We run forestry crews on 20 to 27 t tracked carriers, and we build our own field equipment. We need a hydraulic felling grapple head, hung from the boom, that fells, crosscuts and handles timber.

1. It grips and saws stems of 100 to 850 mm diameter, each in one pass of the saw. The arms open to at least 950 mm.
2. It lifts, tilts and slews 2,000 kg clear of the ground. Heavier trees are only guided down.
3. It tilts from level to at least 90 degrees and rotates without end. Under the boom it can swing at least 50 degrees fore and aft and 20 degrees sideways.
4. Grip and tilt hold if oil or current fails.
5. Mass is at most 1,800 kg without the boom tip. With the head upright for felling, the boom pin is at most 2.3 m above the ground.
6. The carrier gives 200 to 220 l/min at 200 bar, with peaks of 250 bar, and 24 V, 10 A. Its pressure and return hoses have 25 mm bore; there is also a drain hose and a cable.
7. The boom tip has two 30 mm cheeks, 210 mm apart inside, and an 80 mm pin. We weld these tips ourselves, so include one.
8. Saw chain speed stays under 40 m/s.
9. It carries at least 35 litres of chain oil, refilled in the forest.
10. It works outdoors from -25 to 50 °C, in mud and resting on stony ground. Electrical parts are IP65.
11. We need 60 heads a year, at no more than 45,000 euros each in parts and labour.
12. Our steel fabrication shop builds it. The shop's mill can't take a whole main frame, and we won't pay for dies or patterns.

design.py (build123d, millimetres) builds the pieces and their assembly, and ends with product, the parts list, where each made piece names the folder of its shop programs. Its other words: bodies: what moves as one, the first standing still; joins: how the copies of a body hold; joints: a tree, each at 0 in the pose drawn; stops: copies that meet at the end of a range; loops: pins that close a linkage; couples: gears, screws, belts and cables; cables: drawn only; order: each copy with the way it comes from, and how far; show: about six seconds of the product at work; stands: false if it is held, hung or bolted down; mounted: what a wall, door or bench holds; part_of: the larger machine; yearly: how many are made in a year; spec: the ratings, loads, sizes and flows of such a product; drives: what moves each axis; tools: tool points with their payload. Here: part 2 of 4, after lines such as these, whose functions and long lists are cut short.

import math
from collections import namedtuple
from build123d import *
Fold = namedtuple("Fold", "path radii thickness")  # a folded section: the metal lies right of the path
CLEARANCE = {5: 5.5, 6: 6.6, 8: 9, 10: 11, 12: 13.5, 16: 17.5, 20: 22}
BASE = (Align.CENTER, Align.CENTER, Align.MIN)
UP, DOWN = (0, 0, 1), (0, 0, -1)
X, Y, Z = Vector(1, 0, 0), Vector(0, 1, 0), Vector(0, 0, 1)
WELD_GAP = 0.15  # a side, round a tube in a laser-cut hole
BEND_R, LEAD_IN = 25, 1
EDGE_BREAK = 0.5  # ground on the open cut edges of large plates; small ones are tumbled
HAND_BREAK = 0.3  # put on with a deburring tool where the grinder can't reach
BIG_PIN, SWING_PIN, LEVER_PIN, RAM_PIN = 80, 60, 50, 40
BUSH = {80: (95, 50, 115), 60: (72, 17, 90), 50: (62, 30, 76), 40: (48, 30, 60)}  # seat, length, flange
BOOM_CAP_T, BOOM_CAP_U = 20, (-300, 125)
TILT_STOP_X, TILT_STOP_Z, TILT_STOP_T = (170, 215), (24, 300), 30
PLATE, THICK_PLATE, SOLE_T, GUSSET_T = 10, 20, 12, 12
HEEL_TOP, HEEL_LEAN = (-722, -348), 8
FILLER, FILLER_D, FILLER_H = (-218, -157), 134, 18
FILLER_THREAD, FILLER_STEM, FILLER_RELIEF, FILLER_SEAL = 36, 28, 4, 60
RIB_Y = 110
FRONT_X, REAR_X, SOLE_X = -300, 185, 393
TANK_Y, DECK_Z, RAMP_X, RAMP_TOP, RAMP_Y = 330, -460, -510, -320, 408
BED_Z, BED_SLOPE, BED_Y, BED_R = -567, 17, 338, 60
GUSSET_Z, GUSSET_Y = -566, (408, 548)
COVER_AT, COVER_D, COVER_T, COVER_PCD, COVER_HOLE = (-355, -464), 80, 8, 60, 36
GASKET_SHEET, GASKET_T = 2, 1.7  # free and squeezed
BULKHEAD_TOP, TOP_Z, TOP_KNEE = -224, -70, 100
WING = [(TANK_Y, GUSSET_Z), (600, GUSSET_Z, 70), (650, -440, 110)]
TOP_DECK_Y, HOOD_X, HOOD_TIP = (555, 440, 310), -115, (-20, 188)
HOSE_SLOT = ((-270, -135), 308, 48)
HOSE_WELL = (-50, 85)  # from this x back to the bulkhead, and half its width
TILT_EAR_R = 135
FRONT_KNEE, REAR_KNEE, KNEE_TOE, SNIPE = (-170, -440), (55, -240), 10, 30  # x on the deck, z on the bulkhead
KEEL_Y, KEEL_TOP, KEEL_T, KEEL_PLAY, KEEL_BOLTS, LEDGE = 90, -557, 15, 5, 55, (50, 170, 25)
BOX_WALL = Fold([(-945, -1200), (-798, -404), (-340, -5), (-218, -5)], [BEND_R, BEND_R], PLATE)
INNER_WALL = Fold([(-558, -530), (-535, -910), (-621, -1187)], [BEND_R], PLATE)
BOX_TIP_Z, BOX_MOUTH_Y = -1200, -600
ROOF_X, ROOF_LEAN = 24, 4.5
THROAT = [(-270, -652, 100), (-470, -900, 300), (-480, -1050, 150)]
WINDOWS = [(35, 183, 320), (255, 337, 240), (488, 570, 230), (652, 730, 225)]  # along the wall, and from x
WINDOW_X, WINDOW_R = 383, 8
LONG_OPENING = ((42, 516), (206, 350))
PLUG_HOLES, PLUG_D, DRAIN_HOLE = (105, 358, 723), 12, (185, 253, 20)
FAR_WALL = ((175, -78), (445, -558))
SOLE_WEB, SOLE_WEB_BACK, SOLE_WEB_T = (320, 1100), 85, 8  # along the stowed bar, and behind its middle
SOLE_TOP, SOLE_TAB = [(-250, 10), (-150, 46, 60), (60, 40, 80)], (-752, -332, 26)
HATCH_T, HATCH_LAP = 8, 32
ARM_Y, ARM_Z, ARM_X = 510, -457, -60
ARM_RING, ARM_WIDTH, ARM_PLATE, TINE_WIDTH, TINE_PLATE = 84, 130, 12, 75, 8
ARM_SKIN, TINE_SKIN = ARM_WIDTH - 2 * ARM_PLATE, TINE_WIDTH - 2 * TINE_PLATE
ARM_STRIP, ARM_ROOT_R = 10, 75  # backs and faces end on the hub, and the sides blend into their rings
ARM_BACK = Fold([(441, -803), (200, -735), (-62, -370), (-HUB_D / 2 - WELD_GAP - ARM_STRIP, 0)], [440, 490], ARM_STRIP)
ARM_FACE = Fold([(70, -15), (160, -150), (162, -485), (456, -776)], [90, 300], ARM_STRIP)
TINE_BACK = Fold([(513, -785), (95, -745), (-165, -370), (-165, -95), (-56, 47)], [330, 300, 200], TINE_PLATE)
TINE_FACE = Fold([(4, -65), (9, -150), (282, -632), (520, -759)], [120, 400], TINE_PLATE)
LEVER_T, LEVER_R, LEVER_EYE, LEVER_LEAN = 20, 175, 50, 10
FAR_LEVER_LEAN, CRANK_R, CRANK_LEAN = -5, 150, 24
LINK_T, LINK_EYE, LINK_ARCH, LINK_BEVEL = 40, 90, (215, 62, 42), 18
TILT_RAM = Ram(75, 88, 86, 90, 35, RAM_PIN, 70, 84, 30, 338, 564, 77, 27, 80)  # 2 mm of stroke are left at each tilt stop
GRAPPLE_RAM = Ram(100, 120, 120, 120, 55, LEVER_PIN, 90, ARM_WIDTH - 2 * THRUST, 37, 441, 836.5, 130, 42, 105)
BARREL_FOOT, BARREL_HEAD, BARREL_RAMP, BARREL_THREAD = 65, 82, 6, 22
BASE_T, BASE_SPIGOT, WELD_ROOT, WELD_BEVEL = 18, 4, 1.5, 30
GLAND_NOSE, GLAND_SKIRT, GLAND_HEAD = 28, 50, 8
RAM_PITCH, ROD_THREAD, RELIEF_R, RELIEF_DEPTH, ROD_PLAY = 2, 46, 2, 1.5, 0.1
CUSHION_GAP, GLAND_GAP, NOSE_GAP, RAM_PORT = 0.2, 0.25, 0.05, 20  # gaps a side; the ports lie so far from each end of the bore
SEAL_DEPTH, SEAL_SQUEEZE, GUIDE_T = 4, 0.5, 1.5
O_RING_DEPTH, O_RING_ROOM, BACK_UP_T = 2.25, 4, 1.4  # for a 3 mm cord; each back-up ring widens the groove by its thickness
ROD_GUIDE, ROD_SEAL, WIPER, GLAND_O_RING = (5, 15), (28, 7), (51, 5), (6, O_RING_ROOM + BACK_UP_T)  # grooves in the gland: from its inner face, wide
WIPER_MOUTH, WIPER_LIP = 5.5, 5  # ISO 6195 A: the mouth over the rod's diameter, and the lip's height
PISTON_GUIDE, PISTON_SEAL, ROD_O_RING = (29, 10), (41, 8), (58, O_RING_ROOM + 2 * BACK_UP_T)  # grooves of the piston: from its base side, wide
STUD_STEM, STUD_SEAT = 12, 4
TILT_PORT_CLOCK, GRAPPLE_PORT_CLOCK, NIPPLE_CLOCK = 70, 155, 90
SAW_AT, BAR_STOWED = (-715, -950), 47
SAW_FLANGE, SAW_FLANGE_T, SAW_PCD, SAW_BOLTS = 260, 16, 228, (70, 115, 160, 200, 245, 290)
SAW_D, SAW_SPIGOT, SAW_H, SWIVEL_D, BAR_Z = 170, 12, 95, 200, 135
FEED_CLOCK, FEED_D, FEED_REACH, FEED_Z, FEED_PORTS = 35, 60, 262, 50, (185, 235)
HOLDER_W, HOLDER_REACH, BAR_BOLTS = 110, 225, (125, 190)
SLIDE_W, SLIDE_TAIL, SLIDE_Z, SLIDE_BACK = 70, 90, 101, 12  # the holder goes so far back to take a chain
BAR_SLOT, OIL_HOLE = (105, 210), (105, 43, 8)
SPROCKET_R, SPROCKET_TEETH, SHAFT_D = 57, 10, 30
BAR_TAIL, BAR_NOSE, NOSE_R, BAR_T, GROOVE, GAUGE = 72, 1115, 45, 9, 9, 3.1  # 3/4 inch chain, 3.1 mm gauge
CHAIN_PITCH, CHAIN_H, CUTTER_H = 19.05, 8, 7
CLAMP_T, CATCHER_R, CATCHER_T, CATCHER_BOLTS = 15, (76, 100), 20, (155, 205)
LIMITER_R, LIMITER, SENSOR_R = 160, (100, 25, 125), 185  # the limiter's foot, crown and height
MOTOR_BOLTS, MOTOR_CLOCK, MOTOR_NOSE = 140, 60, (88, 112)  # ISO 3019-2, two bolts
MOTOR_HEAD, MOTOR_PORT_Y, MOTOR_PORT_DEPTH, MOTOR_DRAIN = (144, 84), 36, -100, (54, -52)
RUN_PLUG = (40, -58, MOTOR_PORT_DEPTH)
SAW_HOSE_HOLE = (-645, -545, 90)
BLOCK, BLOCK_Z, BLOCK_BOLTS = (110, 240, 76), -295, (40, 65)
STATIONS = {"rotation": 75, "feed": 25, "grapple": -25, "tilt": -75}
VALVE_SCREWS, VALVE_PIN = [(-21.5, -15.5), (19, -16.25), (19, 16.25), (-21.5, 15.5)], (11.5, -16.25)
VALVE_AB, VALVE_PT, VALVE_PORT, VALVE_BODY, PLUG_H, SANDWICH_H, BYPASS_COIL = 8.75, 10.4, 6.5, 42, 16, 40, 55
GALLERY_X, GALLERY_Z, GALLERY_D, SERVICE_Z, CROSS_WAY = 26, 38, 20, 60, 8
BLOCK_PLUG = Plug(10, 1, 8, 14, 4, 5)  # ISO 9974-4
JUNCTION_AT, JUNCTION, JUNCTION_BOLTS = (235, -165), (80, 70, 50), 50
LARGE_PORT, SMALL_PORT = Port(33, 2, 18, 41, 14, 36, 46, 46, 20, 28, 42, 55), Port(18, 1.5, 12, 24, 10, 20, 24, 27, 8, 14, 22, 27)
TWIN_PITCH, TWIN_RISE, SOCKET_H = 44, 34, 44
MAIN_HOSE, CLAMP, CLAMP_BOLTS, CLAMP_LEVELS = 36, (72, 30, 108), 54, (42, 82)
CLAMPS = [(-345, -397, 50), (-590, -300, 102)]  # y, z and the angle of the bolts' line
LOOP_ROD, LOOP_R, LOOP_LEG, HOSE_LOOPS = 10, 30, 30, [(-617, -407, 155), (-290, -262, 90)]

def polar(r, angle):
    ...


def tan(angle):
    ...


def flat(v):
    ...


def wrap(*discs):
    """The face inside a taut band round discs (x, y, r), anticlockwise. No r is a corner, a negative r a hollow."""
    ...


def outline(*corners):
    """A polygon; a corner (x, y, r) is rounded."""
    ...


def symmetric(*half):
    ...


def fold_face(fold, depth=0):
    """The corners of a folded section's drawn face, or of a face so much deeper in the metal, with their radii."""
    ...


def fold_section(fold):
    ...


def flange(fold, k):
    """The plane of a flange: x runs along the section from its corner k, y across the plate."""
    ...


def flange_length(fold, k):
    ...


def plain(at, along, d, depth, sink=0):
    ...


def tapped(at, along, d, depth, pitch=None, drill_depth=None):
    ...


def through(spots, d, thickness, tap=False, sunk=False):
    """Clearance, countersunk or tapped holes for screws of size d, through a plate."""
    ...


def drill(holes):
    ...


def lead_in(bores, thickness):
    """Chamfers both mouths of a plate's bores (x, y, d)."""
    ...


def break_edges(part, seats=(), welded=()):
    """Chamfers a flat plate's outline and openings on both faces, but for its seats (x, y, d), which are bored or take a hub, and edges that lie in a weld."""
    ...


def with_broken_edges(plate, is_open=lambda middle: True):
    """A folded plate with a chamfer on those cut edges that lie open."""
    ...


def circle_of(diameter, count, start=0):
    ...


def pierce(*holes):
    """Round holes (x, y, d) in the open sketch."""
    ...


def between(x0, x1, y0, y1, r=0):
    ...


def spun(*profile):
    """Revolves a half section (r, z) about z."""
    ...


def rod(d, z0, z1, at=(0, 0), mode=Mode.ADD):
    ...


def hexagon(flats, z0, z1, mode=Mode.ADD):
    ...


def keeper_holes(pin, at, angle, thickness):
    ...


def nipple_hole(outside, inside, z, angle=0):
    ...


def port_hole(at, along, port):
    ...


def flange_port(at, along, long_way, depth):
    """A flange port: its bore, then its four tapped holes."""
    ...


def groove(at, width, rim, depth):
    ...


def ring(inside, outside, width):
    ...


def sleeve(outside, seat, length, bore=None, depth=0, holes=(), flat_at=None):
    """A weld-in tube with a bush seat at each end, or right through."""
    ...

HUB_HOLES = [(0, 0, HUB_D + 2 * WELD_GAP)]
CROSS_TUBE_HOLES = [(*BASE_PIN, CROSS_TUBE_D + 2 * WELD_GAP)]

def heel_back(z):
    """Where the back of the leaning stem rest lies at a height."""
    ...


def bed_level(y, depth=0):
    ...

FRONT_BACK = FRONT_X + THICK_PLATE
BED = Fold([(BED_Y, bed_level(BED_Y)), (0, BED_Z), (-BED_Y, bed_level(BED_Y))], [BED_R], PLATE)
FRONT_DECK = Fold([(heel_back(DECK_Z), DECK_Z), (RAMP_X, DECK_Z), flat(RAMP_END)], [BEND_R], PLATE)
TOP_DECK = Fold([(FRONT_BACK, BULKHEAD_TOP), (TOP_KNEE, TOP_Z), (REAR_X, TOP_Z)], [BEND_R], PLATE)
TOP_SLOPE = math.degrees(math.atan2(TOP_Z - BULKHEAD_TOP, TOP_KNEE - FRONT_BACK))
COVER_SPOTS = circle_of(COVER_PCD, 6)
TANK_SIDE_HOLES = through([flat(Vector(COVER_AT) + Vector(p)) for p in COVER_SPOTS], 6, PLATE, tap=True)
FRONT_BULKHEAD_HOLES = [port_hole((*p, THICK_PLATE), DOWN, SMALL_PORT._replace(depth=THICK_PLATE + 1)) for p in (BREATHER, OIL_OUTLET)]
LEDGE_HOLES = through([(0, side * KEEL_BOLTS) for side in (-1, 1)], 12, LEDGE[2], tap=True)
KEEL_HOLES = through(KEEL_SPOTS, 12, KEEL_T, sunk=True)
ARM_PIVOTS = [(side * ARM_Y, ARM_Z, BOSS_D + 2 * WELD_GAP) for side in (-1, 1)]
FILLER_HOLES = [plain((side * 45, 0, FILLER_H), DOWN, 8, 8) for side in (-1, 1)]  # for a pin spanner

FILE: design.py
def make_filler_cap():
    r, t = FILLER_D / 2, FILLER_THREAD / 2
    with BuildPart() as part:
        spun((0, -FILLER_STEM), (t - 1.5, -FILLER_STEM), (t, 1.5 - FILLER_STEM), (t, -FILLER_RELIEF), (t - 1.6, -FILLER_RELIEF), (t - 1.6, 0), (r - 1, 0), (r, 1), (r, FILLER_H - 3),
             (r - 3, FILLER_H), (0, FILLER_H))
        drill(FILLER_HOLES)
    return part.part


def make_filler_gasket():
    with BuildPart() as part:
        rod(FILLER_SEAL, 0, GASKET_SHEET)
        rod(FILLER_THREAD + 0.5, 0, GASKET_SHEET, mode=Mode.SUBTRACT)
    return part.part


def bed_as_cut():
    """The vee that the stem lies in; its front edge follows the stem rest's lean."""
    length, flats = flange_length(BED, 0), (BED_R + PLATE) * tan(BED_SLOPE)
    edge, middle = heel_back(bed_level(BED_Y - 3, PLATE)), heel_back(BED_Z - BED_R / polar(1, BED_SLOPE)[0] + BED_R + PLATE)
    with BuildPart() as part:
        extrude(fold_section(BED).translate((0, 0, edge)), amount=FRONT_X - edge, dir=Z)
        for k, (outer, inner, past) in enumerate(((0, length - flats, length + flats), (length, flats, -flats))):
            with BuildSketch(flange(BED, k)):
                add(outline((outer, edge), (inner, middle), (past, middle), (past, edge - 1), (outer, edge - 1)))
            extrude(amount=2 * PLATE, both=True, mode=Mode.SUBTRACT)
    return part.part


def make_bed():
    return with_broken_edges(bed_as_cut(), lambda middle: abs(middle.X) > BED_Y - PLATE)


def tank_side_sketch():
    foot, (_, knee, end) = bed_level(TANK_Y - PLATE, PLATE), fold_face(FRONT_DECK, PLATE)
    return outline((heel_back(foot), foot), (FRONT_X, foot), (FRONT_X, end[1]), (*knee[:2], knee[2] - 1), (heel_back(knee[1]), knee[1]))


def make_tank_side():
    with BuildPart() as part:
        with BuildSketch():
            add(tank_side_sketch())
        extrude(amount=PLATE)
    return part.part


def make_drain_side():
    with BuildPart() as part:
        with BuildSketch():
            add(tank_side_sketch())
            pierce((*COVER_AT, COVER_HOLE))
        extrude(amount=PLATE)
        drill(TANK_SIDE_HOLES)
    return part.part


COVER_HOLES = through(COVER_SPOTS, 6, COVER_T)


def make_drain_cover():
    with BuildPart() as part:
        rod(COVER_D, 0, COVER_T)
        drill(COVER_HOLES)
    return part.part


def make_drain_gasket():
    with BuildPart() as part:
        with BuildSketch():
            Circle(COVER_D / 2)
            pierce((0, 0, COVER_HOLE), *((*p, CLEARANCE[6]) for p in COVER_SPOTS))
        extrude(amount=GASKET_SHEET)
    return part.part


def front_deck_as_cut():
    """The tank's top; its ramp flares out to the front bulkhead."""
    length = flange_length(FRONT_DECK, 1)
    with BuildPart() as part:
        extrude(fold_section(FRONT_DECK), amount=BED_Y, both=True)
        with BuildSketch(flange(FRONT_DECK, 1)):
            add(outline((20, -BED_Y), (length - 12, -RAMP_Y), (length, -RAMP_Y), (length, RAMP_Y), (length - 12, RAMP_Y), (20, BED_Y)))
        extrude(amount=PLATE)
    return part.part


def make_front_deck():
    return with_broken_edges(front_deck_as_cut(), lambda middle: abs(middle.Z) > TANK_Y)


def make_gusset():
    front = heel_back(GUSSET_Z + GUSSET_T)
    with BuildPart() as part:
        with BuildSketch():
            add(outline((front, TANK_Y), (FRONT_X, TANK_Y), (FRONT_X, GUSSET_Y[1]), (front, GUSSET_Y[0])))
        extrude(amount=GUSSET_T)
        break_edges(part, welded=part.edges().filter_by(Axis.X) + part.edges().filter_by(Axis.Y))
    return part.part


def make_spine_rib():
    top = HEEL_TOP[1] + 14
    with BuildPart() as part:
        with BuildSketch():
            add(outline(FRONT_DECK.path[0], (RAMP_X, DECK_Z, BEND_R + 1), (FRONT_X, RAMP_TOP), (FRONT_X, BULKHEAD_TOP), (FRONT_X - 12, BULKHEAD_TOP - 14),
                        (-480, -312, 400), (heel_back(top), top)))
            pierce(*CROSS_TUBE_HOLES)
        extrude(amount=THICK_PLATE)
        break_edges(part, CROSS_TUBE_HOLES)
    return part.part


def make_front_bulkhead():
    with BuildPart() as part:
        with BuildSketch():
            add(symmetric((0, BED_Z - 8, BED_R), (BED_Y + 8, bed_level(BED_Y + 8) - 8, 10), (BED_Y + 25, GUSSET_Z - 8, 20), (WING[1][0], GUSSET_Z - 8, WING[1][2]), WING[2], (TOP_DECK_Y[0] + 5, BULKHEAD_TOP, 8)))
            pierce(*ARM_PIVOTS)
        extrude(amount=THICK_PLATE)
        break_edges(part, ARM_PIVOTS)
        drill(FRONT_BULKHEAD_HOLES)
    return part.part


def up_deck(x):
    """How far up the top deck's slope a station lies."""
    return (x - FRONT_BACK) / polar(1, TOP_SLOPE)[0]


HOOD_KNEE = flange_length(TOP_DECK, 0) - (BEND_R + PLATE) * tan(TOP_SLOPE / 2)


def top_deck_as_cut():
    front, wide, narrow = TOP_DECK_Y
    (x0, x1), slot_y, slot_w = HOSE_SLOT
    well_x, well_y = HOSE_WELL
    edge = [(0, front), (up_deck(HOOD_X), wide), (HOOD_KNEE, narrow)]
    with BuildPart() as part:
        extrude(fold_section(TOP_DECK), amount=narrow, both=True)
        with BuildSketch(flange(TOP_DECK, 0)):
            add(outline(*edge, *((s, -y) for s, y in edge[::-1])))
        extrude(amount=PLATE)
        with BuildSketch(flange(TOP_DECK, 0)):
            with Locations(*((up_deck((x0 + x1) / 2), side * slot_y) for side in (-1, 1))):
                SlotOverall(up_deck(x1) - up_deck(x0), slot_w)
            add(between(up_deck(well_x), HOOD_KNEE, -well_y, well_y, 20))
        extrude(amount=PLATE, mode=Mode.SUBTRACT)
        with Locations((REAR_X, TOP_Z)):
            Box(2 * REAR_X, 2 * REAR_X, 2 * well_y, mode=Mode.SUBTRACT)
    return part.part


def make_top_deck():
    """The edges that are set against the front bulkhead and the hoods for welding stay square."""
    def is_open(middle):
        along, across, depth = flange(TOP_DECK, 0).to_local_coords(middle)
        at_hood = up_deck(HOOD_X) < along and abs(across) > RIB_Y and (depth > PLATE / 2 or along > HOOD_KNEE)
        return middle.X > FRONT_BACK + EDGE_BREAK and not at_hood

    with BuildPart() as part:
        add(with_broken_edges(top_deck_as_cut(), is_open))
        with BuildSketch(Plane.YZ.offset(REAR_X)):  # the level stretch beside each hood
            with Locations(*((TOP_Z, side * TOP_DECK_Y[2]) for side in (-1, 1))):
                RegularPolygon(HAND_BREAK, 4)
        extrude(amount=TOP_KNEE + PLATE - REAR_X, mode=Mode.SUBTRACT)
    return part.part


# The hood's underside meets the top deck's along their common edge.
HOOD_FOOT = flange(TOP_DECK, 0).from_local_coords((up_deck(HOOD_X), 0, PLATE))
HOOD_HEAD = flange(TOP_DECK, 0).from_local_coords((HOOD_KNEE, 0, PLATE))
HOOD_FALL = Vector(0, TOP_DECK_Y[1] - TOP_DECK_Y[2], HOOD_FOOT.Y - HOOD_HEAD.Y)


def make_hood():
    with BuildPart() as part:
        with BuildSketch():
            add(outline((HOOD_HEAD.X, 0), (REAR_X, 0), (REAR_X, HOOD_TIP[1] - 10), (*HOOD_TIP, 200), (HOOD_FOOT.X, HOOD_FALL.length)))
        extrude(amount=PLATE)
    return part.part


def make_tilt_ear():
    """The horn behind the pin stands on the rear bulkhead, and its flat top meets the tilt stop."""
    horn, top = REAR_X + 60, TILT_STOP_Z[0]
    with BuildPart() as part:
        with BuildSketch():
            add(wrap((FRONT_X, BULKHEAD_TOP), (FRONT_BACK, BULKHEAD_TOP), (TOP_KNEE, TOP_Z), (horn, TOP_Z), (horn - 10, -38, 10), (TILT_STOP_X[1] - 2, top - 10, 10),
                     (TILT_STOP_X[0] - 5, top + 30, -30), (0, 0, TILT_EAR_R), (FRONT_X, BULKHEAD_TOP + 8)))
            pierce(*HUB_HOLES)
        extrude(amount=THICK_PLATE)
        break_edges(part, HUB_HOLES)
    return part.part


def under_deck(x):
    return x, BULKHEAD_TOP + (x - FRONT_BACK) * tan(TOP_SLOPE) - PLATE / polar(1, TOP_SLOPE)[0]


def make_front_knee():
    """Carries the spine rib's bending past the bulkhead into the tilt ear"""
    x, z = FRONT_KNEE
    with BuildPart() as part:
        with BuildSketch():
            add(outline((FRONT_BACK, z), (FRONT_BACK + KNEE_TOE, z), under_deck(x), under_deck(FRONT_BACK + KNEE_TOE), (FRONT_BACK, under_deck(FRONT_BACK)[1] - KNEE_TOE)))
        extrude(amount=THICK_PLATE)
    return part.part


def make_rear_knee():
    """Braces the saw box to the tilt ear; two cables pass its cut corner"""
    (x, z), (_, bend, end) = REAR_KNEE, fold_face(TOP_DECK, PLATE)
    with BuildPart() as part:
        with BuildSketch():
            add(outline((REAR_X - KNEE_TOE, z), (REAR_X, z), (REAR_X, end[1] - SNIPE), (REAR_X - SNIPE, end[1] - SNIPE, 20), (REAR_X - SNIPE, end[1]), (*bend[:2], bend[2] + 1), under_deck(x)))
        extrude(amount=THICK_PLATE)
    return part.part


def make_keel():
    """Shields the valves and the timing link between the arms. It lies behind the vee, so that stems bear on the bulkheads"""
    with BuildPart() as part:
        with BuildSketch():
            add(between(FRONT_BACK + KEEL_PLAY, REAR_X - KEEL_PLAY, -KEEL_Y, KEEL_Y, 10))
        extrude(amount=KEEL_T)
        break_edges(part)
        drill(KEEL_HOLES)
    return part.part


def make_keel_ledge():
    """Takes what stubs press on the keel. The pair is tacked in with a keel screwed on"""
    with BuildPart() as part:
        with BuildSketch():
            Rectangle(*LEDGE[:2])
        extrude(amount=LEDGE[2])
        drill(LEDGE_HOLES)
    return part.part


def make_hose_loop():
    """Keeps the thin hoses and leads on the bulkhead, clear of the arm"""
    with BuildPart() as part:
        with BuildLine(Plane.XZ) as path:
            Line((-LOOP_R, 0), (-LOOP_R, LOOP_LEG))
            ThreePointArc((-LOOP_R, LOOP_LEG), (0, LOOP_LEG + LOOP_R), (LOOP_R, LOOP_LEG))
            Line((LOOP_R, LOOP_LEG), (LOOP_R, 0))
        with BuildSketch(Plane((-LOOP_R, 0, 0))) as section:
            Circle(LOOP_ROD / 2)
        sweep(section.sketch, path.wire())
    return part.part


# ================================================================ saw box

def saw_spot(r, angle):
    """A place on the rear bulkhead, from the saw's axis and the stowed bar."""
    return flat(Vector(SAW_AT) + Vector(polar(r, BAR_STOWED + angle)))


def roof_back(z):
    return ROOF_X + PLATE / polar(1, ROOF_LEAN)[0] + (z - BOX_TIP_Z) * tan(ROOF_LEAN)


def wall_at(z, depth=0):
    (y0, z0), (y1, z1) = (c[:2] for c in fold_face(BOX_WALL, depth)[:2])
    return y0 + (y1 - y0) * (z - z0) / (z1 - z0)


REAR_BACK, TIP_TOP = REAR_X + THICK_PLATE, BOX_TIP_Z + PLATE
BLOCK_SPOTS = [(a * BLOCK_BOLTS[0], b * BLOCK_BOLTS[1]) for a in (-1, 1) for b in (-1, 1)]
JUNCTION_SPOTS = [(side * JUNCTION_BOLTS, 0) for side in (-1, 1)]
CLAMP_SPOTS = [(side * CLAMP_BOLTS / 2, 0) for side in (-1, 1)]
REAR_BULKHEAD_HOLES = [*through([saw_spot(SAW_PCD / 2, a) for a in SAW_BOLTS], 12, THICK_PLATE, tap=True),
                       *through([flat(Vector(y, z) + Vector(p).rotate(Axis.Z, a)) for y, z, a in CLAMPS for p in CLAMP_SPOTS], 8, THICK_PLATE, tap=True),
                       *through([(y, BLOCK_Z + z) for y, z in BLOCK_SPOTS], 10, THICK_PLATE),
                       *through([flat(Vector(JUNCTION_AT) + Vector(p)) for p in JUNCTION_SPOTS], 6, THICK_PLATE, tap=True),
                       tapped((*saw_spot(SENSOR_R, 0), THICK_PLATE), DOWN, 18, THICK_PLATE + 3, 1)]
HATCH = [(*SAW_AT, SAW_FLANGE / 2 + 6), (*saw_spot(HOLDER_REACH - 45, 0), HOLDER_W / 2 + 22), (*saw_spot(FEED_REACH - 25, FEED_CLOCK), FEED_D / 2 + 18)]
HATCH_SPOTS = [flat(Vector(HATCH[k][:2]) + Vector(polar(HATCH[k][2] + HATCH_LAP / 2, a))) for k, a in ((0, 175), (0, 245), (0, 315), (1, 335), (1, 50), (2, 140))]
SOLE_HOLES = through(HATCH_SPOTS, 8, SOLE_T, tap=True)
HATCH_HOLES = through(HATCH_SPOTS, 8, HATCH_T, sunk=True)
FAR_VEE = [(BED_Y, bed_level(BED_Y) - 4, 15), (0, BED_Z - 8, BED_R)]


def make_rear_bulkhead():
    """Carries the arms' rear bosses, the valve block and the saw."""
    _, knee, shoulder, top = fold_face(BOX_WALL, PLATE)
    with BuildPart() as part:
        with BuildSketch():
            add(outline((wall_at(TIP_TOP, PLATE), TIP_TOP), (*knee[:2], knee[2] + 1), (*shoulder[:2], shoulder[2] + 1), top, (top[0] + 18, TOP_Z, 10), (TOP_DECK_Y[2] + 15, TOP_Z),
                        (500, -180, 60), *WING[:0:-1], (BED_Y + 50, GUSSET_Z, 30), *FAR_VEE, *THROAT, (BOX_MOUTH_Y, TIP_TOP)))
            pierce(*ARM_PIVOTS, (*SAW_AT, SAW_D + 0.6), SAW_HOSE_HOLE)
        extrude(amount=THICK_PLATE)
        break_edges(part, ARM_PIVOTS)
        drill(REAR_BULKHEAD_HOLES)
    return part.part


def box_wall_as_cut():
    """Outer wall, slope and top of the saw box, with the chip windows and the long opening."""
    (y0, z0), (y1, z1) = BOX_WALL.path[:2]
    length = flange_length(BOX_WALL, 0)
    straight = length - 14
    with BuildPart() as part:
        extrude(fold_section(BOX_WALL).translate((0, 0, REAR_X)), amount=SOLE_X - REAR_X, dir=Z)
        with BuildSketch(flange(BOX_WALL, 0)):
            add(outline((0, roof_back(z0)), (straight, roof_back(z0 + (z1 - z0) * straight / length)), (straight, REAR_X), (0, REAR_X)))
        extrude(amount=PLATE)
        with BuildSketch(flange(BOX_WALL, 0)):
            for start, end, x in WINDOWS:
                add(between(start, end, x, WINDOW_X, WINDOW_R))
            with Locations(*((s, REAR_X + THICK_PLATE / 2) for s in PLUG_HOLES)):
                Circle(PLUG_D / 2)
            with Locations(DRAIN_HOLE[:2]):
                Circle(DRAIN_HOLE[2] / 2)
        extrude(amount=PLATE, mode=Mode.SUBTRACT)
        with BuildSketch(flange(BOX_WALL, 1)):
            add(between(*LONG_OPENING[0], *LONG_OPENING[1], WINDOW_R))
        extrude(amount=PLATE, mode=Mode.SUBTRACT)
    return part.part


def make_box_wall():
    return with_broken_edges(box_wall_as_cut())


def make_inner_wall():
    """Closes the motor's room on the stem's side; its window gives a hand a way to the hoses"""
    start = roof_back(INNER_WALL.path[0][1])
    with BuildPart() as part:
        extrude(fold_section(INNER_WALL).translate((0, 0, roof_back(INNER_WALL.path[1][1]) + 1)), amount=REAR_X - roof_back(INNER_WALL.path[1][1]) - 1, dir=Z)
        knee, length = roof_back(INNER_WALL.path[1][1]) + 1, flange_length(INNER_WALL, 0)
        with BuildSketch(flange(INNER_WALL, 0)):
            add(outline((0, knee), (length - 8, knee), (0, start + 0.3)))
            add(between(150, 360, 85, REAR_X - 12, 15))
        extrude(amount=PLATE, mode=Mode.SUBTRACT)
        end = flange_length(INNER_WALL, 1)
        with BuildSketch(flange(INNER_WALL, 1)):
            add(outline((8, knee), (end, knee), (end, roof_back(INNER_WALL.path[2][1]) + 0.3)))
        extrude(amount=PLATE)
    return part.part


def make_box_tip():
    with BuildPart() as part:
        with BuildSketch():
            add(between(roof_back(TIP_TOP), SOLE_X, wall_at(TIP_TOP, PLATE), BOX_MOUTH_Y))
        extrude(amount=PLATE)
        break_edges(part)
    return part.part


def make_box_roof():
    rise = lambda z: (z - BOX_TIP_Z) / polar(1, ROOF_LEAN)[0]
    top, knee, foot = INNER_WALL.path
    corner = BOX_WALL.path[1][1] - 8
    with BuildPart() as part:
        with BuildSketch():
            add(outline((wall_at(BOX_TIP_Z), 0, 8), (foot[0] + 4, 0, 15), (knee[0] + 4, rise(knee[1]), 300), (top[0] + 2, rise(top[1] + 4), 8), (wall_at(corner), rise(corner), 8)))
        extrude(amount=PLATE)
        break_edges(part)
    return part.part


def make_far_wall():
    """Closes the bar's room beyond the nose"""
    with BuildPart() as part:
        with BuildSketch():
            add(between(0, math.dist(*FAR_WALL), REAR_BACK, SOLE_X))
        extrude(amount=PLATE)
        break_edges(part)
    return part.part


def make_sole_web():
    """Props the sole on the bulkhead all along the back of the stowed bar"""
    with BuildPart() as part:
        with BuildSketch():
            add(between(*SOLE_WEB, 0, SOLE_X - REAR_BACK))
        extrude(amount=SOLE_WEB_T)
    return part.part


def make_sole():
    tip, knee, shoulder, _ = BOX_WALL.path
    with BuildPart() as part:
        with BuildSketch():
            add(outline((*tip, 8), (*knee, 35), (*shoulder, 35), *SOLE_TOP, (FAR_WALL[1][0] + 20, FAR_WALL[1][1] - 10, 20), *FAR_VEE, *THROAT, (BOX_MOUTH_Y + 8, BOX_TIP_Z, 8)))
            add(wrap(SOLE_TAB, (SOLE_TAB[0] - 10, SOLE_TAB[1] - 70), (SOLE_TAB[0] + 90, SOLE_TAB[1] + 10)))
            add(wrap(*HATCH), mode=Mode.SUBTRACT)
        extrude(amount=SOLE_T)
        break_edges(part)
        drill(SOLE_HOLES)
    return part.part


def make_saw_hatch():
    with BuildPart() as part:
        with BuildSketch():
            add(wrap(*((y, z, r + HATCH_LAP) for y, z, r in HATCH)))
        extrude(amount=HATCH_T)
        break_edges(part)
        drill(HATCH_HOLES)
    return part.part


# ================================================================ arms and timing link

NEAR_LEVER, FAR_LEVER, CRANK = polar(LEVER_R, 90 + LEVER_LEAN), polar(LEVER_R, 90 + FAR_LEVER_LEAN), polar(CRANK_R, CRANK_LEAN - 90)
NEAR_EYE = Vector(-ARM_Y, ARM_Z) + Vector(NEAR_LEVER)
FAR_EYE, CRANK_EYE = (Vector(ARM_Y - a, ARM_Z + z) for a, z in (FAR_LEVER, CRANK))
LINK_LENGTH = (CRANK_EYE - NEAR_EYE).length
LEVER_BORES = [(LEVER_R, 0, LEVER_PIN)]
LEVER_HOLES = keeper_holes(LEVER_PIN, (LEVER_R, 0), 180, LEVER_T)
CRANK_BORES = [(CRANK_R, 0, LEVER_PIN)]
CRANK_HOLES = keeper_holes(LEVER_PIN, (CRANK_R, 0), 180, LEVER_T)
DOUBLE_LEVER_BORES = [(*FAR_LEVER, LEVER_PIN), (*CRANK, LEVER_PIN)]


def arm_side(back, face, plate):
    with BuildPart() as part:
        with BuildSketch() as side:
            tip, *outer = fold_face(back)
            *inner, point = fold_face(face)
            add(outline((*tip, 8), *outer, *inner, (*point, 8)))
            Circle(ARM_RING)
            roots = side.vertices().filter_by(lambda corner: abs(Vector(corner).length - ARM_RING) < 0.01 and abs(corner.Y) > 1)
            fillet(roots, ARM_ROOT_R)
            pierce(*HUB_HOLES)
        extrude(amount=plate)
        break_edges(part, HUB_HOLES)
    return part.part


def skin_as_cut(fold, width):
    with BuildPart() as part:
        extrude(fold_section(fold), amount=width, dir=Z)
    return part.part


def skin(fold, width):
    with BuildPart() as part:
        add(skin_as_cut(fold, width))
        break_edges(part)
        ends = part.faces().filter_by(GeomType.PLANE).filter_by(lambda face: abs(face.area / width - fold.thickness) < 1)
        chamfer(ends.edges().filter_by(Axis.Z), HAND_BREAK)
    return part.part


def make_arm_side():
    return arm_side(ARM_BACK, ARM_FACE, ARM_PLATE)


def make_arm_back():
    return skin(ARM_BACK, ARM_SKIN)


def make_arm_face():
    return skin(ARM_FACE, ARM_SKIN)


def make_tine_side():
    """Its inner edge sweeps in one curve round the timing link's eye and into the ring"""
    _, bend, knee, point = TINE_FACE.path
    start = Vector(bend) + (Vector(bend) - Vector(knee)).normalized() * (ARM_RING + TINE_PLATE)
    return arm_side(TINE_BACK, Fold([flat(start), knee, point], TINE_FACE.radii[1:], TINE_PLATE), TINE_PLATE)


def make_tine_back():
    return skin(TINE_BACK, TINE_SKIN)


def make_tine_face():
    return skin(TINE_FACE, TINE_SKIN)


def lever(bores, holes=()):
    with BuildPart() as part:
        with BuildSketch():
            for x, y, _ in bores:
                add(wrap((0, 0, ARM_RING), (x, y, LEVER_EYE)))
            pierce(*HUB_HOLES, *bores)
        extrude(amount=LEVER_T)
        break_edges(part, [*HUB_HOLES, *bores])
        lead_in(bores, LEVER_T)
        drill(holes)
    return part.part


def make_arm_lever():
    return lever(LEVER_BORES)


def make_keeper_lever():
    return lever(LEVER_BORES, LEVER_HOLES)


def make_timing_crank():
    return lever(CRANK_BORES, CRANK_HOLES)


def make_double_lever():
    return lever(DOUBLE_LEVER_BORES)


LINK_SADDLES = [(end, 0, LINK_EYE + 2 * WELD_GAP) for end in (0, LINK_LENGTH)]


def link_as_cut():
    x, rise, half = LINK_ARCH
    with BuildPart() as part:
        with BuildSketch():
            add(outline((0, -24), (x, rise - half, 200), (LINK_LENGTH, -28), (LINK_LENGTH, 28), (x - 10, rise + half, 284), (0, 42)))
            pierce(*LINK_SADDLES)
        extrude(amount=LINK_T)
        break_edges(part)
    return part.part


def make_timing_link():
    """Arched to clear the near hub when the arms are shut. Its eyes lie in open saddles, bevelled from both faces for the weld"""
    with BuildPart() as part:
        add(link_as_cut())
        for x, y, d in LINK_SADDLES:
            with Locations(Plane((x, y, 0)), Plane((x, y, LINK_T), z_dir=DOWN)):
                Cone(d / 2 + LINK_BEVEL, d / 2, LINK_BEVEL, align=BASE, mode=Mode.SUBTRACT)
    return part.part


# ================================================================ cylinders; each counts from its base pin

GLAND_LENGTH = GLAND_SKIRT + GLAND_HEAD


def barrel_length(ram):
    return BASE_SPIGOT + ram.stroke + ram.piston + GLAND_SKIRT


def ram_floor(ram):
    return ram.seat + BASE_T + BASE_SPIGOT


def barrel_holes(ram):
    ports = ((ram.foot, BASE_SPIGOT + RAM_PORT), (ram.head, barrel_length(ram) - GLAND_SKIRT - RAM_PORT))
    return [plain((0, d / 2, z), -Y, STUD_STEM, (d - ram.bore) / 2 + 6) for d, z in ports]


def eye_holes(ram):
    return [nipple_hole(ram.eye, BUSH[ram.pin][0], ram.width / 2, NIPPLE_CLOCK)]


def gland_holes(ram):
    return [plain((side * (ram.bore / 2 - 6), 0, GLAND_LENGTH), DOWN, 6, 6) for side in (-1, 1)]  # for a pin spanner


def piston_holes(ram):
    return [plain((side * (ram.rod / 2 + 6), 0, 0), UP, 6, 8) for side in (-1, 1)]  # for a pin spanner


def weld_vee(ram):
    """Barrel and base are bevelled to a root on the spigot, and welded through: the root's radius, and each bevel's length."""
    root = ram.bore / 2 + WELD_ROOT
    return root, round((ram.foot / 2 - root) * tan(WELD_BEVEL), 1)


def waist(ram):
    """Between its thick ends, which carry ports, weld and thread, a tilt barrel is turned slim."""
    head = barrel_length(ram) - BARREL_HEAD
    return [(ram.foot / 2, BARREL_FOOT), (ram.tube / 2, BARREL_FOOT + BARREL_RAMP), (ram.tube / 2, head - BARREL_RAMP), (ram.head / 2, head)]


def barrel(ram):
    """The gland's thread lies outside its O-ring, where no oil presses; a cone leads the seals into the bore."""
    bore, crest, end, (root, bevel) = ram.bore / 2, ram.thread / 2, barrel_length(ram), weld_vee(ram)
    relief = end - BARREL_THREAD
    with BuildPart() as part:
        spun((bore, 0), (root, 0), (ram.foot / 2, bevel), *waist(ram), (ram.head / 2, end - 1), (ram.head / 2 - 1, end), (crest + 0.5, end), (crest, end - 0.5),
             (crest, relief), (crest + 0.3, relief), (crest + 0.3, relief - 5), (bore + 1, relief - 5), (bore, relief - 10))
        drill(barrel_holes(ram))
    return part.part


def ram_base(ram):
    r, spigot, (root, bevel) = ram.foot / 2, ram.bore / 2 - 0.15, weld_vee(ram)
    with BuildPart() as part:
        spun((0, 0), (r - 6, 0), (r, 6), (r, BASE_T - bevel), (root, BASE_T), (spigot, BASE_T), (spigot, BASE_T + BASE_SPIGOT - 1), (spigot - 1, BASE_T + BASE_SPIGOT), (0, BASE_T + BASE_SPIGOT))
    return part.part


def ram_eye(ram):
    return sleeve(ram.eye, BUSH[ram.pin][0], ram.width, holes=eye_holes(ram), flat_at=ram.seat)

def gland(ram):
    """The rod runs in a guide ring, clear of the iron; the wiper's lip stands out of an open mouth."""
    r, crest, nose, top = ram.head / 2, ram.thread / 2, ram.bore / 2 - NOSE_GAP, GLAND_LENGTH
    rod_r, mouth, neck = ram.rod / 2, (ram.rod + WIPER_MOUTH) / 2, GLAND_SKIRT - 2 * RAM_PITCH
    hole, back = rod_r + GLAND_GAP, rod_r + SEAL_DEPTH
    with BuildPart() as part:
        spun((hole + 1, 0), (nose - 1, 0), (nose, 1), *groove(*GLAND_O_RING, nose, -O_RING_DEPTH)[::-1], (nose, GLAND_NOSE), (crest - 1.5, GLAND_NOSE), (crest, GLAND_NOSE + 1.5),
             (crest, neck), (crest - 1.5, neck), (crest - 1.5, GLAND_SKIRT), (r - 1, GLAND_SKIRT), (r, GLAND_SKIRT + 1), (r, top - 3), (r - 3, top),
             (mouth, top), (mouth, sum(WIPER)), (back, sum(WIPER)), (back, WIPER[0]), (hole, WIPER[0]),
             *groove(*ROD_SEAL, hole, back - hole), *groove(*ROD_GUIDE, hole, GUIDE_T - GLAND_GAP), (hole, 1))
        drill(gland_holes(ram))
    return part.part


def piston(ram):
    """It runs on its guide ring. Near each end of the stroke a land covers the port; the oil then leaves through the cushion gap."""
    r, collar, crest, seat, end = ram.bore / 2 - CUSHION_GAP, ram.rod / 2 + 11, ram.rod_thread / 2, ram.rod / 2, ram.piston
    with BuildPart() as part:
        spun((crest + 0.5, 0), (collar, 0), (collar, 1), (r - 1, 1), (r, 2), *groove(*PISTON_GUIDE, r, CUSHION_GAP - GUIDE_T)[::-1], *groove(*PISTON_SEAL, r, CUSHION_GAP - SEAL_DEPTH)[::-1],
             (r, end - 2), (r - 1, end - 1), (collar, end - 1), (collar, end),
             (seat + 1, end), (seat, end - 1), *groove(*ROD_O_RING, seat, O_RING_DEPTH), (seat, ROD_THREAD), (crest, ROD_THREAD), (crest, 0.5))
        drill(piston_holes(ram))
    return part.part


def rod_length(ram):
    return ram.closed - ram.seat - ram_floor(ram)


def piston_rod(ram):
    """The thread ends in a round relief. The far end is pointed, to be welded through to its eye."""
    r, crest, end, point = (ram.rod - ROD_PLAY) / 2, ram.rod_thread / 2, rod_length(ram), ram.rod // 4
    with BuildPart() as part:
        spun((0, 1), (crest - 1.5, 1), (crest, 2.5), (crest, ROD_THREAD), (r - 0.5, ROD_THREAD), (r, ROD_THREAD + 2), (r, end - point), (r - point, end), (0, end))
        with BuildSketch(Plane.XZ):
            with Locations((crest - RELIEF_DEPTH + 2 * RELIEF_R, ROD_THREAD - RELIEF_R)):
                SlotOverall(4 * RELIEF_R, 2 * RELIEF_R)
        revolve(axis=Axis.Z, mode=Mode.SUBTRACT)
    return part.part


def o_ring(middle):
    with BuildPart() as part:
        Torus(middle / 2, 1.5)
    return part.part


def guide_ring(inside, outside, groove_width):
    """A length of tape, laid round in its groove; the gap lets the oil through to the seal."""
    with BuildPart() as part:
        with BuildSketch():
            Circle(outside / 2)
            Circle(inside / 2, mode=Mode.SUBTRACT)
            Rectangle(outside, 2, align=(Align.MIN, Align.CENTER), mode=Mode.SUBTRACT)
        extrude(amount=groove_width - 0.3)
    return part.part


def gland_o_ring(ram):
    """The bore of the 3 mm ring on the gland's nose."""
    return ram.bore - 5


def back_up_sizes(ram):
    """Inside and outside of the back-up rings, which shut the gap behind an O-ring: the gland's, then the rod's."""
    return (round(ram.bore - 2 * (NOSE_GAP + O_RING_DEPTH), 1), ram.bore), (ram.rod, ram.rod + 2 * O_RING_DEPTH)


def ram_seals(ram):
    """Piston seal and guide ring, rod O-ring, rod seal and guide ring, wiper, the gland's O-ring, and the back-up rings, whose scarf cut is left out"""
    bore, r = ram.bore / 2, ram.rod / 2
    root, crown, lip, back = bore - SEAL_DEPTH, bore + SEAL_SQUEEZE, r - ROD_PLAY / 2 - SEAL_SQUEEZE, r + SEAL_DEPTH
    with BuildPart() as piston_seal:
        w = PISTON_SEAL[1] - 1
        spun((root, 0), (crown - 2, 0), (crown, 2), (crown, w - 2), (crown - 2, w), (root, w))
    with BuildPart() as rod_seal:
        w = ROD_SEAL[1] - 1
        spun((back, 0), ((back + lip) / 2, w / 4), (lip, 0), (lip, w / 2), ((back + 3 * lip) / 4, w), (back, w))
    with BuildPart() as wiper:
        w, neck = WIPER[1] - 0.2, r + WIPER_MOUTH / 2 - 0.2
        spun((r + 0.5, 0), (back, 0), (back, w), (neck, w), (neck, w + 2), (lip + 1, w + WIPER_LIP), (lip, w + WIPER_LIP), (r + 0.5, w))
    return (piston_seal.part, guide_ring(ram.bore - 2 * GUIDE_T, ram.bore - 0.06, PISTON_GUIDE[1]), o_ring(ram.rod + 2.2),
            rod_seal.part, guide_ring(ram.rod, ram.rod + 2 * GUIDE_T, ROD_GUIDE[1]), wiper.part, o_ring(gland_o_ring(ram) + 2.7), *(ring(*size, BACK_UP_T) for size in back_up_sizes(ram)))


def make_tilt_barrel():
    return barrel(TILT_RAM)


def make_tilt_base():
    return ram_base(TILT_RAM)


def make_tilt_eye():
    return ram_eye(TILT_RAM)


def make_tilt_gland():
    return gland(TILT_RAM)


def make_tilt_piston():
    return piston(TILT_RAM)


def make_tilt_rod():
    return piston_rod(TILT_RAM)


def make_grapple_barrel():
    return barrel(GRAPPLE_RAM)


def make_grapple_base():
    return ram_base(GRAPPLE_RAM)


def make_grapple_eye():
    return ram_eye(GRAPPLE_RAM)


def make_grapple_gland():
    return gland(GRAPPLE_RAM)


def make_grapple_piston():
    return piston(GRAPPLE_RAM)


def make_grapple_rod():
    return piston_rod(GRAPPLE_RAM)


# ================================================================ saw; z runs from the rear bulkhead toward the sole, x along the stowed bar

SAW_SPOTS = [polar(SAW_PCD / 2, a) for a in SAW_BOLTS]
MOTOR_SPOTS = circle_of(MOTOR_BOLTS, 2, MOTOR_CLOCK)
FEED_WAY = Vector(polar(1, FEED_CLOCK))
SAW_HOUSING_HOLES = [*(tapped((*p, -SAW_SPIGOT), UP, 12, 24) for p in circle_of(MOTOR_BOLTS, 2, MOTOR_CLOCK - BAR_STOWED)),
                     port_hole(FEED_WAY * FEED_REACH + Z * FEED_Z, -FEED_WAY, SMALL_PORT),
                     *(port_hole(FEED_WAY * r + Z * (FEED_Z + FEED_D / 2), DOWN, SMALL_PORT) for r in FEED_PORTS)]
CATCHER_SPOTS = [polar(sum(CATCHER_R) / 2, a) for a in CATCHER_BOLTS]
SWIVEL_HOLES = [tapped((*p, BAR_Z), DOWN, 8, 20) for p in CATCHER_SPOTS]
HOLDER_HOLES = [*(tapped((x, 0, BAR_Z), DOWN, 16, 25) for x in BAR_BOLTS), plain((*OIL_HOLE[:2], BAR_Z), DOWN, 5, 4)]
MOTOR_HOLES = [hole for side in (-1, 1) for hole in flange_port((side * MOTOR_PORT_Y, MOTOR_HEAD[1] / 2, MOTOR_PORT_DEPTH), -Y, X, 30)]
MOTOR_HOLES += [port_hole((0, *MOTOR_DRAIN), -Y, SMALL_PORT)]
SWIVEL_TOP, HUB_Z = BAR_Z - 6, MOTOR_NOSE[1] + 2
SHAFT_END = BAR_Z + BAR_T + 4
SHAFT_HOLES = [tapped((0, 0, SHAFT_END), DOWN, 10, 24)]
JOURNAL = [(60, SAW_H + 2), (60, 60), (70, 60), (70, 40), (60, 40), (60, 20)]


def make_saw_housing():
    """Flange, bearing housing, and the built-in feed cylinder with its chain oil pump."""
    r, room = SAW_D / 2, [(a + 0.1, z + (0.1 if z == JOURNAL[1][1] else -0.1)) for a, z in JOURNAL[1:]]
    with BuildPart() as part:
        spun((50, -SAW_SPIGOT), (r - 1, -SAW_SPIGOT), (r, 1 - SAW_SPIGOT), (r, 0), (SAW_FLANGE / 2, 0), (SAW_FLANGE / 2, SAW_FLANGE_T), (r + 5, SAW_FLANGE_T), (r + 5, SAW_H),
             (room[0][0], SAW_H), *room, (50, room[-1][1]))
        with BuildSketch(Plane(FEED_WAY * (r - 8) + Z * FEED_Z, x_dir=Z, z_dir=FEED_WAY)):
            RectangleRounded(FEED_D, FEED_D, 14)
        extrude(amount=FEED_REACH - r + 8)
        for spot in SAW_SPOTS:
            rod(CLEARANCE[12], 0, SAW_FLANGE_T, spot, Mode.SUBTRACT)
        drill(SAW_HOUSING_HOLES)
    return part.part


def make_saw_swivel():
    """The swinging part, with the sensor's lobe and the way in which the bar holder slides."""
    under, bore = SAW_H + 2, MOTOR_NOSE[0] / 2 + 1
    with BuildPart() as part:
        spun((bore, JOURNAL[-1][1]), *JOURNAL[::-1], (SWIVEL_D / 2, under), (SWIVEL_D / 2, SWIVEL_TOP), (bore, SWIVEL_TOP))
        with BuildSketch(Plane.XY.offset(under)):
            add(between(CATCHER_R[0], HOLDER_REACH, -HOLDER_W / 2, HOLDER_W / 2, 12))
        extrude(amount=SWIVEL_TOP - under)
        with BuildSketch(Plane.XY.offset(SLIDE_Z)):
            add(between(SLIDE_TAIL - SLIDE_BACK, HOLDER_REACH, -SLIDE_W / 2, SLIDE_W / 2))
        extrude(amount=SWIVEL_TOP - SLIDE_Z, mode=Mode.SUBTRACT)
        with BuildSketch(Plane.XY.offset(SWIVEL_TOP)):
            add(catcher_sketch())
        extrude(amount=BAR_Z - SWIVEL_TOP)
        rod(36, 60, under, (SENSOR_R, 0))
        drill(SWIVEL_HOLES)
    return part.part


def make_bar_holder():
    """The tensioner's piston pushes it out until the chain is taut, 10 mm further as that wears. The chain oil comes up through it."""
    with BuildPart() as part:
        with BuildSketch(Plane.XY.offset(SLIDE_Z + 0.05)):
            add(between(SLIDE_TAIL, HOLDER_REACH, 0.05 - SLIDE_W / 2, SLIDE_W / 2 - 0.05))
        extrude(amount=SWIVEL_TOP - SLIDE_Z)
        with BuildSketch(Plane.XY.offset(SWIVEL_TOP + 0.05)):
            add(between(SLIDE_TAIL, HOLDER_REACH, 5 - HOLDER_W / 2, HOLDER_W / 2 - 5, 8))
        extrude(amount=BAR_Z - SWIVEL_TOP - 0.05)
        drill(HOLDER_HOLES)
    return part.part


def make_saw_motor():
    """A plug-in motor: its nose reaches through the swivel, and holds the shaft's bearing next to the sprocket.
    It has the run valve's coil and plug on its port block; its bent housing is drawn straight"""
    d, nose = MOTOR_NOSE
    with BuildPart() as part:
        spun((0, -SAW_SPIGOT), (49.95, -SAW_SPIGOT), (49.95, -2), (d / 2, 4), (d / 2, nose - 3), (d / 2 - 3, nose), (0, nose))
        with BuildSketch(Plane.XY.offset(-SAW_SPIGOT)):
            add(wrap((*polar(8, MOTOR_CLOCK - 90), 52), (*MOTOR_SPOTS[0], 13), (*polar(8, MOTOR_CLOCK + 90), 52), (*MOTOR_SPOTS[1], 13)))
            pierce(*((*p, CLEARANCE[12]) for p in MOTOR_SPOTS))
        extrude(amount=-16)
        with BuildSketch(Plane.XY.offset(-SAW_SPIGOT - 16)):
            RectangleRounded(96, MOTOR_HEAD[1], 30)
        extrude(amount=-44)
        with BuildSketch(Plane.XY.offset(-SAW_SPIGOT - 60)):
            RectangleRounded(*MOTOR_HEAD, 6)
        extrude(amount=-58)
        with Locations(Plane((0, -MOTOR_HEAD[1] / 2, MOTOR_PORT_DEPTH), z_dir=-Y)):
            Cylinder(19, 36, align=BASE)
        with Locations(RUN_PLUG):
            Box(RUN_PLUG[0], 22, 26, align=(Align.MAX, Align.CENTER, Align.CENTER))
        with Locations(Plane((0, *MOTOR_DRAIN), z_dir=-Y)):
            Cylinder(15, 20, align=BASE)
        rod(40.1, -21, nose, mode=Mode.SUBTRACT)
        rod(62.1, nose - 30.1, nose - 7.9, mode=Mode.SUBTRACT)
        drill(MOTOR_HOLES)
    return part.part


def shaft_key(play=0):
    """DIN 6885, 8 x 7"""
    return between(SHAFT_D / 2 - 4, SHAFT_D / 2 + 3 + 3 * play, -4 - play / 2, 4 + play / 2)


def make_motor_shaft():
    with BuildPart() as part:
        rod(40, -20, HUB_Z)
        rod(62, MOTOR_NOSE[1] - 30, MOTOR_NOSE[1] - 8)
        rod(SHAFT_D, HUB_Z, SHAFT_END)
        extrude(shaft_key().translate((0, 0, HUB_Z + 1)), amount=SHAFT_END - HUB_Z - 2, dir=Z)
        drill(SHAFT_HOLES)
    return part.part


GROOVE_Z = (BAR_T - GAUGE) / 2


def make_drive_sprocket():
    """Rim sprocket: the drive links drop into its pockets, and the chain rides on its rims."""
    with BuildPart() as part:
        with BuildSketch():
            Circle(SPROCKET_R)
        extrude(amount=BAR_T)
        rod(56, HUB_Z - BAR_Z, BAR_T + 4.5)
        with BuildSketch(Plane.XY.offset(GROOVE_Z)):
            Circle(SPROCKET_R)
            Circle(SPROCKET_R - GROOVE, mode=Mode.SUBTRACT)
        extrude(amount=GAUGE, mode=Mode.SUBTRACT)
        with BuildSketch(Plane.XY.offset(GROOVE_Z)):
            with PolarLocations(SPROCKET_R - GROOVE + 2, SPROCKET_TEETH):
                Circle(8)
        extrude(amount=GAUGE, mode=Mode.SUBTRACT)
        with BuildSketch(Plane.XY.offset(HUB_Z - BAR_Z)):
            Circle(SHAFT_D / 2 + 0.02)
            add(shaft_key(0.1))
        extrude(amount=SHAFT_END - HUB_Z + 1, mode=Mode.SUBTRACT)
    return part.part


def chain_line(offset):
    return wrap((0, 0, SPROCKET_R + offset), (BAR_NOSE, 0, NOSE_R + offset))


def make_saw_bar():
    """Its tail is slotted, and has the hole that leads the oil into the groove."""
    with BuildPart() as part:
        with BuildSketch():
            add(chain_line(-0.1))
            add(between(-100, BAR_TAIL, -100, 100), mode=Mode.SUBTRACT)
            with Locations((sum(BAR_SLOT) / 2, 0)):
                SlotOverall(BAR_SLOT[1] - BAR_SLOT[0], CLEARANCE[16], mode=Mode.SUBTRACT)
            pierce(OIL_HOLE)
        extrude(amount=BAR_T)
        with BuildSketch(Plane.XY.offset(GROOVE_Z)):
            add(chain_line(1))
            add(chain_line(-GROOVE - 0.5), mode=Mode.SUBTRACT)
            with Locations((BAR_NOSE, 0)):
                Circle(NOSE_R - GROOVE + 1)
                Circle(15, mode=Mode.SUBTRACT)
        extrude(amount=GAUGE, mode=Mode.SUBTRACT)
    return part.part


def make_nose_wheel():
    return ring(30.1, 2 * (NOSE_R - GROOVE), GAUGE - 0.2)


def make_saw_chain():
    """The leading edge runs toward the sprocket. The links are one band, with a cutter at every fourth pitch"""
    path = chain_line(CHAIN_H).outer_wire()
    count = round(path.length / (4 * CHAIN_PITCH))
    with BuildPart() as part:
        with BuildSketch():
            add(chain_line(CHAIN_H))
            for k in range(count):
                at, way = path @ (k / count), path % (k / count)
                out = way.cross(Z) * math.copysign(1, way.cross(Z).dot(at - Vector(min(max(at.X, 0), BAR_NOSE), 0)))
                ahead = out.cross(Z)
                add(outline(*(flat(at + ahead * a + out * h) for a, h in ((-12, -4), (-12, CUTTER_H - 3), (8, CUTTER_H), (4, -4)))))
            add(chain_line(0), mode=Mode.SUBTRACT)
        extrude(amount=BAR_T)
        with BuildSketch(Plane.XY.offset(GROOVE_Z + 0.1)):
            add(chain_line(1))
            add(chain_line(-GROOVE), mode=Mode.SUBTRACT)
        extrude(amount=GAUGE - 0.2)
    return part.part


def make_bar_clamp():
    with BuildPart() as part:
        with BuildSketch():
            add(between(SLIDE_TAIL, HOLDER_REACH, 5 - HOLDER_W / 2, HOLDER_W / 2 - 5, 8))
            pierce(*((x, 0, CLEARANCE[16]) for x in BAR_BOLTS))
        extrude(amount=CLAMP_T)
    return part.part


def catcher_sketch():
    with BuildSketch() as sketch:
        Circle(CATCHER_R[1])
        Circle(CATCHER_R[0], mode=Mode.SUBTRACT)
        add(outline((0, 0), polar(200, CATCHER_BOLTS[0] - 20), polar(200, CATCHER_BOLTS[1] + 20)), mode=Mode.INTERSECT)
    return sketch.sketch


CATCHER_HOLES = through(CATCHER_SPOTS, 8, CATCHER_T)


def make_chain_catcher():
    """Curves round the sprocket, and stops the end of a broken chain."""
    with BuildPart() as part:
        extrude(catcher_sketch(), amount=CATCHER_T, dir=Z)
        drill(CATCHER_HOLES)
    return part.part


def make_bar_limiter():
    """A gusset on the bulkhead; the swivel's arm meets its upright edge at the end of the sweep."""
    foot, crown, height = LIMITER
    with BuildPart() as part:
        with BuildSketch():
            add(outline((0, 0), (foot, 0), (foot, 10), (crown, height), (0, height)))
        extrude(amount=THICK_PLATE)
    return part.part


def make_bar_home_switch():
    with BuildPart() as part:
        rod(18, -45, 56)
        rod(12, -62, -45)
        hexagon(24, 0, 4)
    return part.part


# ================================================================ valves, fittings and fasteners

# P goes to the pressure gallery and T to the return: down from the valve face, then along a cross way whose mouth is plugged.
PLUG_PORTS = [port_hole((side * BLOCK[0] / 2, y - side * VALVE_PT, GALLERY_Z), -side * X, BLOCK_PLUG) for side in (1, -1) for y in STATIONS.values()]


def block_holes():
    """Two galleries serve four stations in parallel, and pass the saw's oil on."""
    wide, long, high = BLOCK[0] / 2, BLOCK[1] / 2, BLOCK[2]
    holes = [tapped((*p, 0), UP, 10, 18) for p in BLOCK_SPOTS]
    for side in (1, -1):
        for end in (1, -1):
            holes += flange_port((side * GALLERY_X, end * long, GALLERY_Z), -end * Y, Z, long + 2)
        for y in STATIONS.values():
            holes += [plain((side * VALVE_AB, y, high), DOWN, VALVE_PORT, high - SERVICE_Z + 3), plain((side * wide, y, SERVICE_Z), -side * X, CROSS_WAY, wide - VALVE_AB + 1),
                      port_hole((side * wide, y, SERVICE_Z), -side * X, SMALL_PORT)]
    for port in PLUG_PORTS:
        holes += [plain((0, port.at[1], high), DOWN, VALVE_PORT, high - GALLERY_Z), plain(port.at, port.along, CROSS_WAY, wide + CROSS_WAY / 2 + 1), port]
    holes += [plain((VALVE_PIN[0], VALVE_PIN[1] + station, high), DOWN, 4, 5) for station in STATIONS.values()]
    return holes + [tapped((x, y + station, high), DOWN, 5, 10) for station in STATIONS.values() for x, y in VALVE_SCREWS]


def make_valve_block():
    with BuildPart() as part:
        Box(*BLOCK, align=BASE)
        drill(block_holes())
    return part.part


def make_block_plug():
    """It has its own seal under the head."""
    plug = BLOCK_PLUG
    with BuildPart() as part:
        rod(plug.thread, -plug.depth, 0)
        rod(plug.head, 0, plug.height)
        hexagon(plug.socket, plug.height - plug.socket, plug.height, Mode.SUBTRACT)
    return part.part


VALVE_PORTS = [(VALVE_AB, 0), (-VALVE_AB, 0), (0, VALVE_PT), (0, -VALVE_PT)]


def solenoid_valve(*coil_ways):
    with BuildPart() as part:
        Box(68, 46, VALVE_BODY, align=BASE)
        with Locations(*(Plane((0, 0, 23), z_dir=way) for way in coil_ways)):
            Cylinder(22, 88, align=BASE)
            Cylinder(13, 102, align=BASE)
        with Locations((0, 0, VALVE_BODY)):
            Box(84, 20, PLUG_H, align=BASE)
        rod(3, -3, 0, VALVE_PIN)
        for spot in VALVE_SCREWS:
            rod(CLEARANCE[5], 0, 50, spot, Mode.SUBTRACT)
            rod(10, VALVE_BODY, 50, spot, Mode.SUBTRACT)
        for spot in VALVE_PORTS:
            rod(VALVE_PORT, 0, 12, spot, Mode.SUBTRACT)
    return part.part


def sandwich_valve(cartridge, coil=0):
    with BuildPart() as part:
        with BuildSketch():
            Rectangle(76, 46)
            pierce(*((*p, CLEARANCE[5]) for p in VALVE_SCREWS), *((*p, VALVE_PORT) for p in VALVE_PORTS))
        extrude(amount=SANDWICH_H)
        rod(3, -3, 0, VALVE_PIN)
        rod(4, SANDWICH_H - 5, SANDWICH_H, VALVE_PIN, Mode.SUBTRACT)
        with Locations(*(Plane((0, 0, SANDWICH_H / 2), z_dir=way).offset(38) for way in (X, -X))):
            Cylinder(12, cartridge, align=BASE)
        if coil:
            with Locations(Plane((0, 0, SANDWICH_H / 2), z_dir=-Y).offset(23)):
                Cylinder(18, coil, align=BASE)
    return part.part


def make_junction_box():
    with BuildPart() as part:
        with BuildSketch():
            RectangleRounded(2 * JUNCTION_BOLTS + 16, 30, 6)
            pierce(*((*p, CLEARANCE[6]) for p in JUNCTION_SPOTS))
        extrude(amount=5)
        with BuildSketch():
            RectangleRounded(*JUNCTION[:2], 6)
        extrude(amount=JUNCTION[2])
    return part.part


def nipple(port, z, at=(0, 0)):
    """The thread that a swivel nut goes on; its 24 degree cone is drawn as a flat seat"""
    rod(port.nipple, z, z + port.depth, at)


def adapter(port, shank=0):
    """Its ISO 9974 stud has its own seal. A shank brings the hexagon out of a hole, to the spanner."""
    top = shank + port.collar
    with BuildPart() as part:
        rod(port.thread, -port.depth, 0)
        rod(port.flats - 1, 0, top)
        hexagon(port.flats, shank, top)
        nipple(port, top)
        rod(port.bore, -port.depth, top + port.depth, mode=Mode.SUBTRACT)
    return part.part


def union_stem(port):
    return BOOM_CAP_T + port.collar + port.depth


def bulkhead_union(port):
    """The carrier's hose screws on to the stem, beyond the lock nut."""
    with BuildPart() as part:
        rod(port.nipple, -union_stem(port), 0)
        hexagon(port.lock, 0, port.collar)
        nipple(port, port.collar)
        rod(port.bore, -union_stem(port), port.collar + port.depth, mode=Mode.SUBTRACT)
    return part.part


def lock_nut(port):
    with BuildPart() as part:
        hexagon(port.lock, 0, port.collar - 4)
        rod(port.nipple, 0, port.collar, mode=Mode.SUBTRACT)
    return part.part


def make_twin_adapter():
    """Feeds both tilt cylinders from one port."""
    port = SMALL_PORT
    with BuildPart() as part:
        rod(port.thread, -port.depth, 0)
        hexagon(port.flats, 0, port.collar)
        with BuildSketch(Plane((TWIN_PITCH / 2, 0, port.collar))):
            SlotOverall(TWIN_PITCH + port.ferrule, port.ferrule)
        extrude(amount=TWIN_RISE - port.collar)
        for x, z in ((0, -port.depth), (TWIN_PITCH, port.collar + 6)):
            nipple(port, TWIN_RISE, (x, 0))
            rod(port.bore, z, TWIN_RISE + port.depth, (x, 0), Mode.SUBTRACT)
        with Locations(Plane((0, 0, (port.collar + TWIN_RISE) / 2), z_dir=X)):
            Cylinder(port.bore / 2 - 0.5, TWIN_PITCH, align=BASE, mode=Mode.SUBTRACT)
    return part.part


def make_port_stud():
    """Welded into a barrel's port."""
    port = SMALL_PORT
    with BuildPart() as part:
        rod(STUD_STEM - 0.2, -STUD_SEAT, 0)
        rod(port.nipple - 3, 0, port.collar)
        nipple(port, port.collar)
        rod(port.bore, -STUD_SEAT, port.collar + port.depth, mode=Mode.SUBTRACT)
    return part.part


def hose_tail(port, tail, foot):
    """From the height foot, a tube that ends in the swaged ferrule."""
    knee = Z * tail.rise
    with BuildLine() as path:
        if tail.way == Z:
            Line((0, 0, foot), knee + tail.way * tail.length)
        else:
            FilletPolyline((0, 0, foot), knee, knee + tail.way * tail.length, radius=port.tube - 4)
    with BuildSketch(Plane.XY.offset(foot)) as outside:
        Circle(port.tube / 2)
    with BuildSketch(Plane.XY.offset(foot)) as bore:
        Circle(port.bore / 2)
    sweep(outside.sketch, path.wire())
    with Locations(Plane(knee, z_dir=tail.way).offset(tail.length - port.swage)):
        Cylinder(port.ferrule / 2, port.swage, align=BASE)
    sweep(bore.sketch, path.wire(), mode=Mode.SUBTRACT)
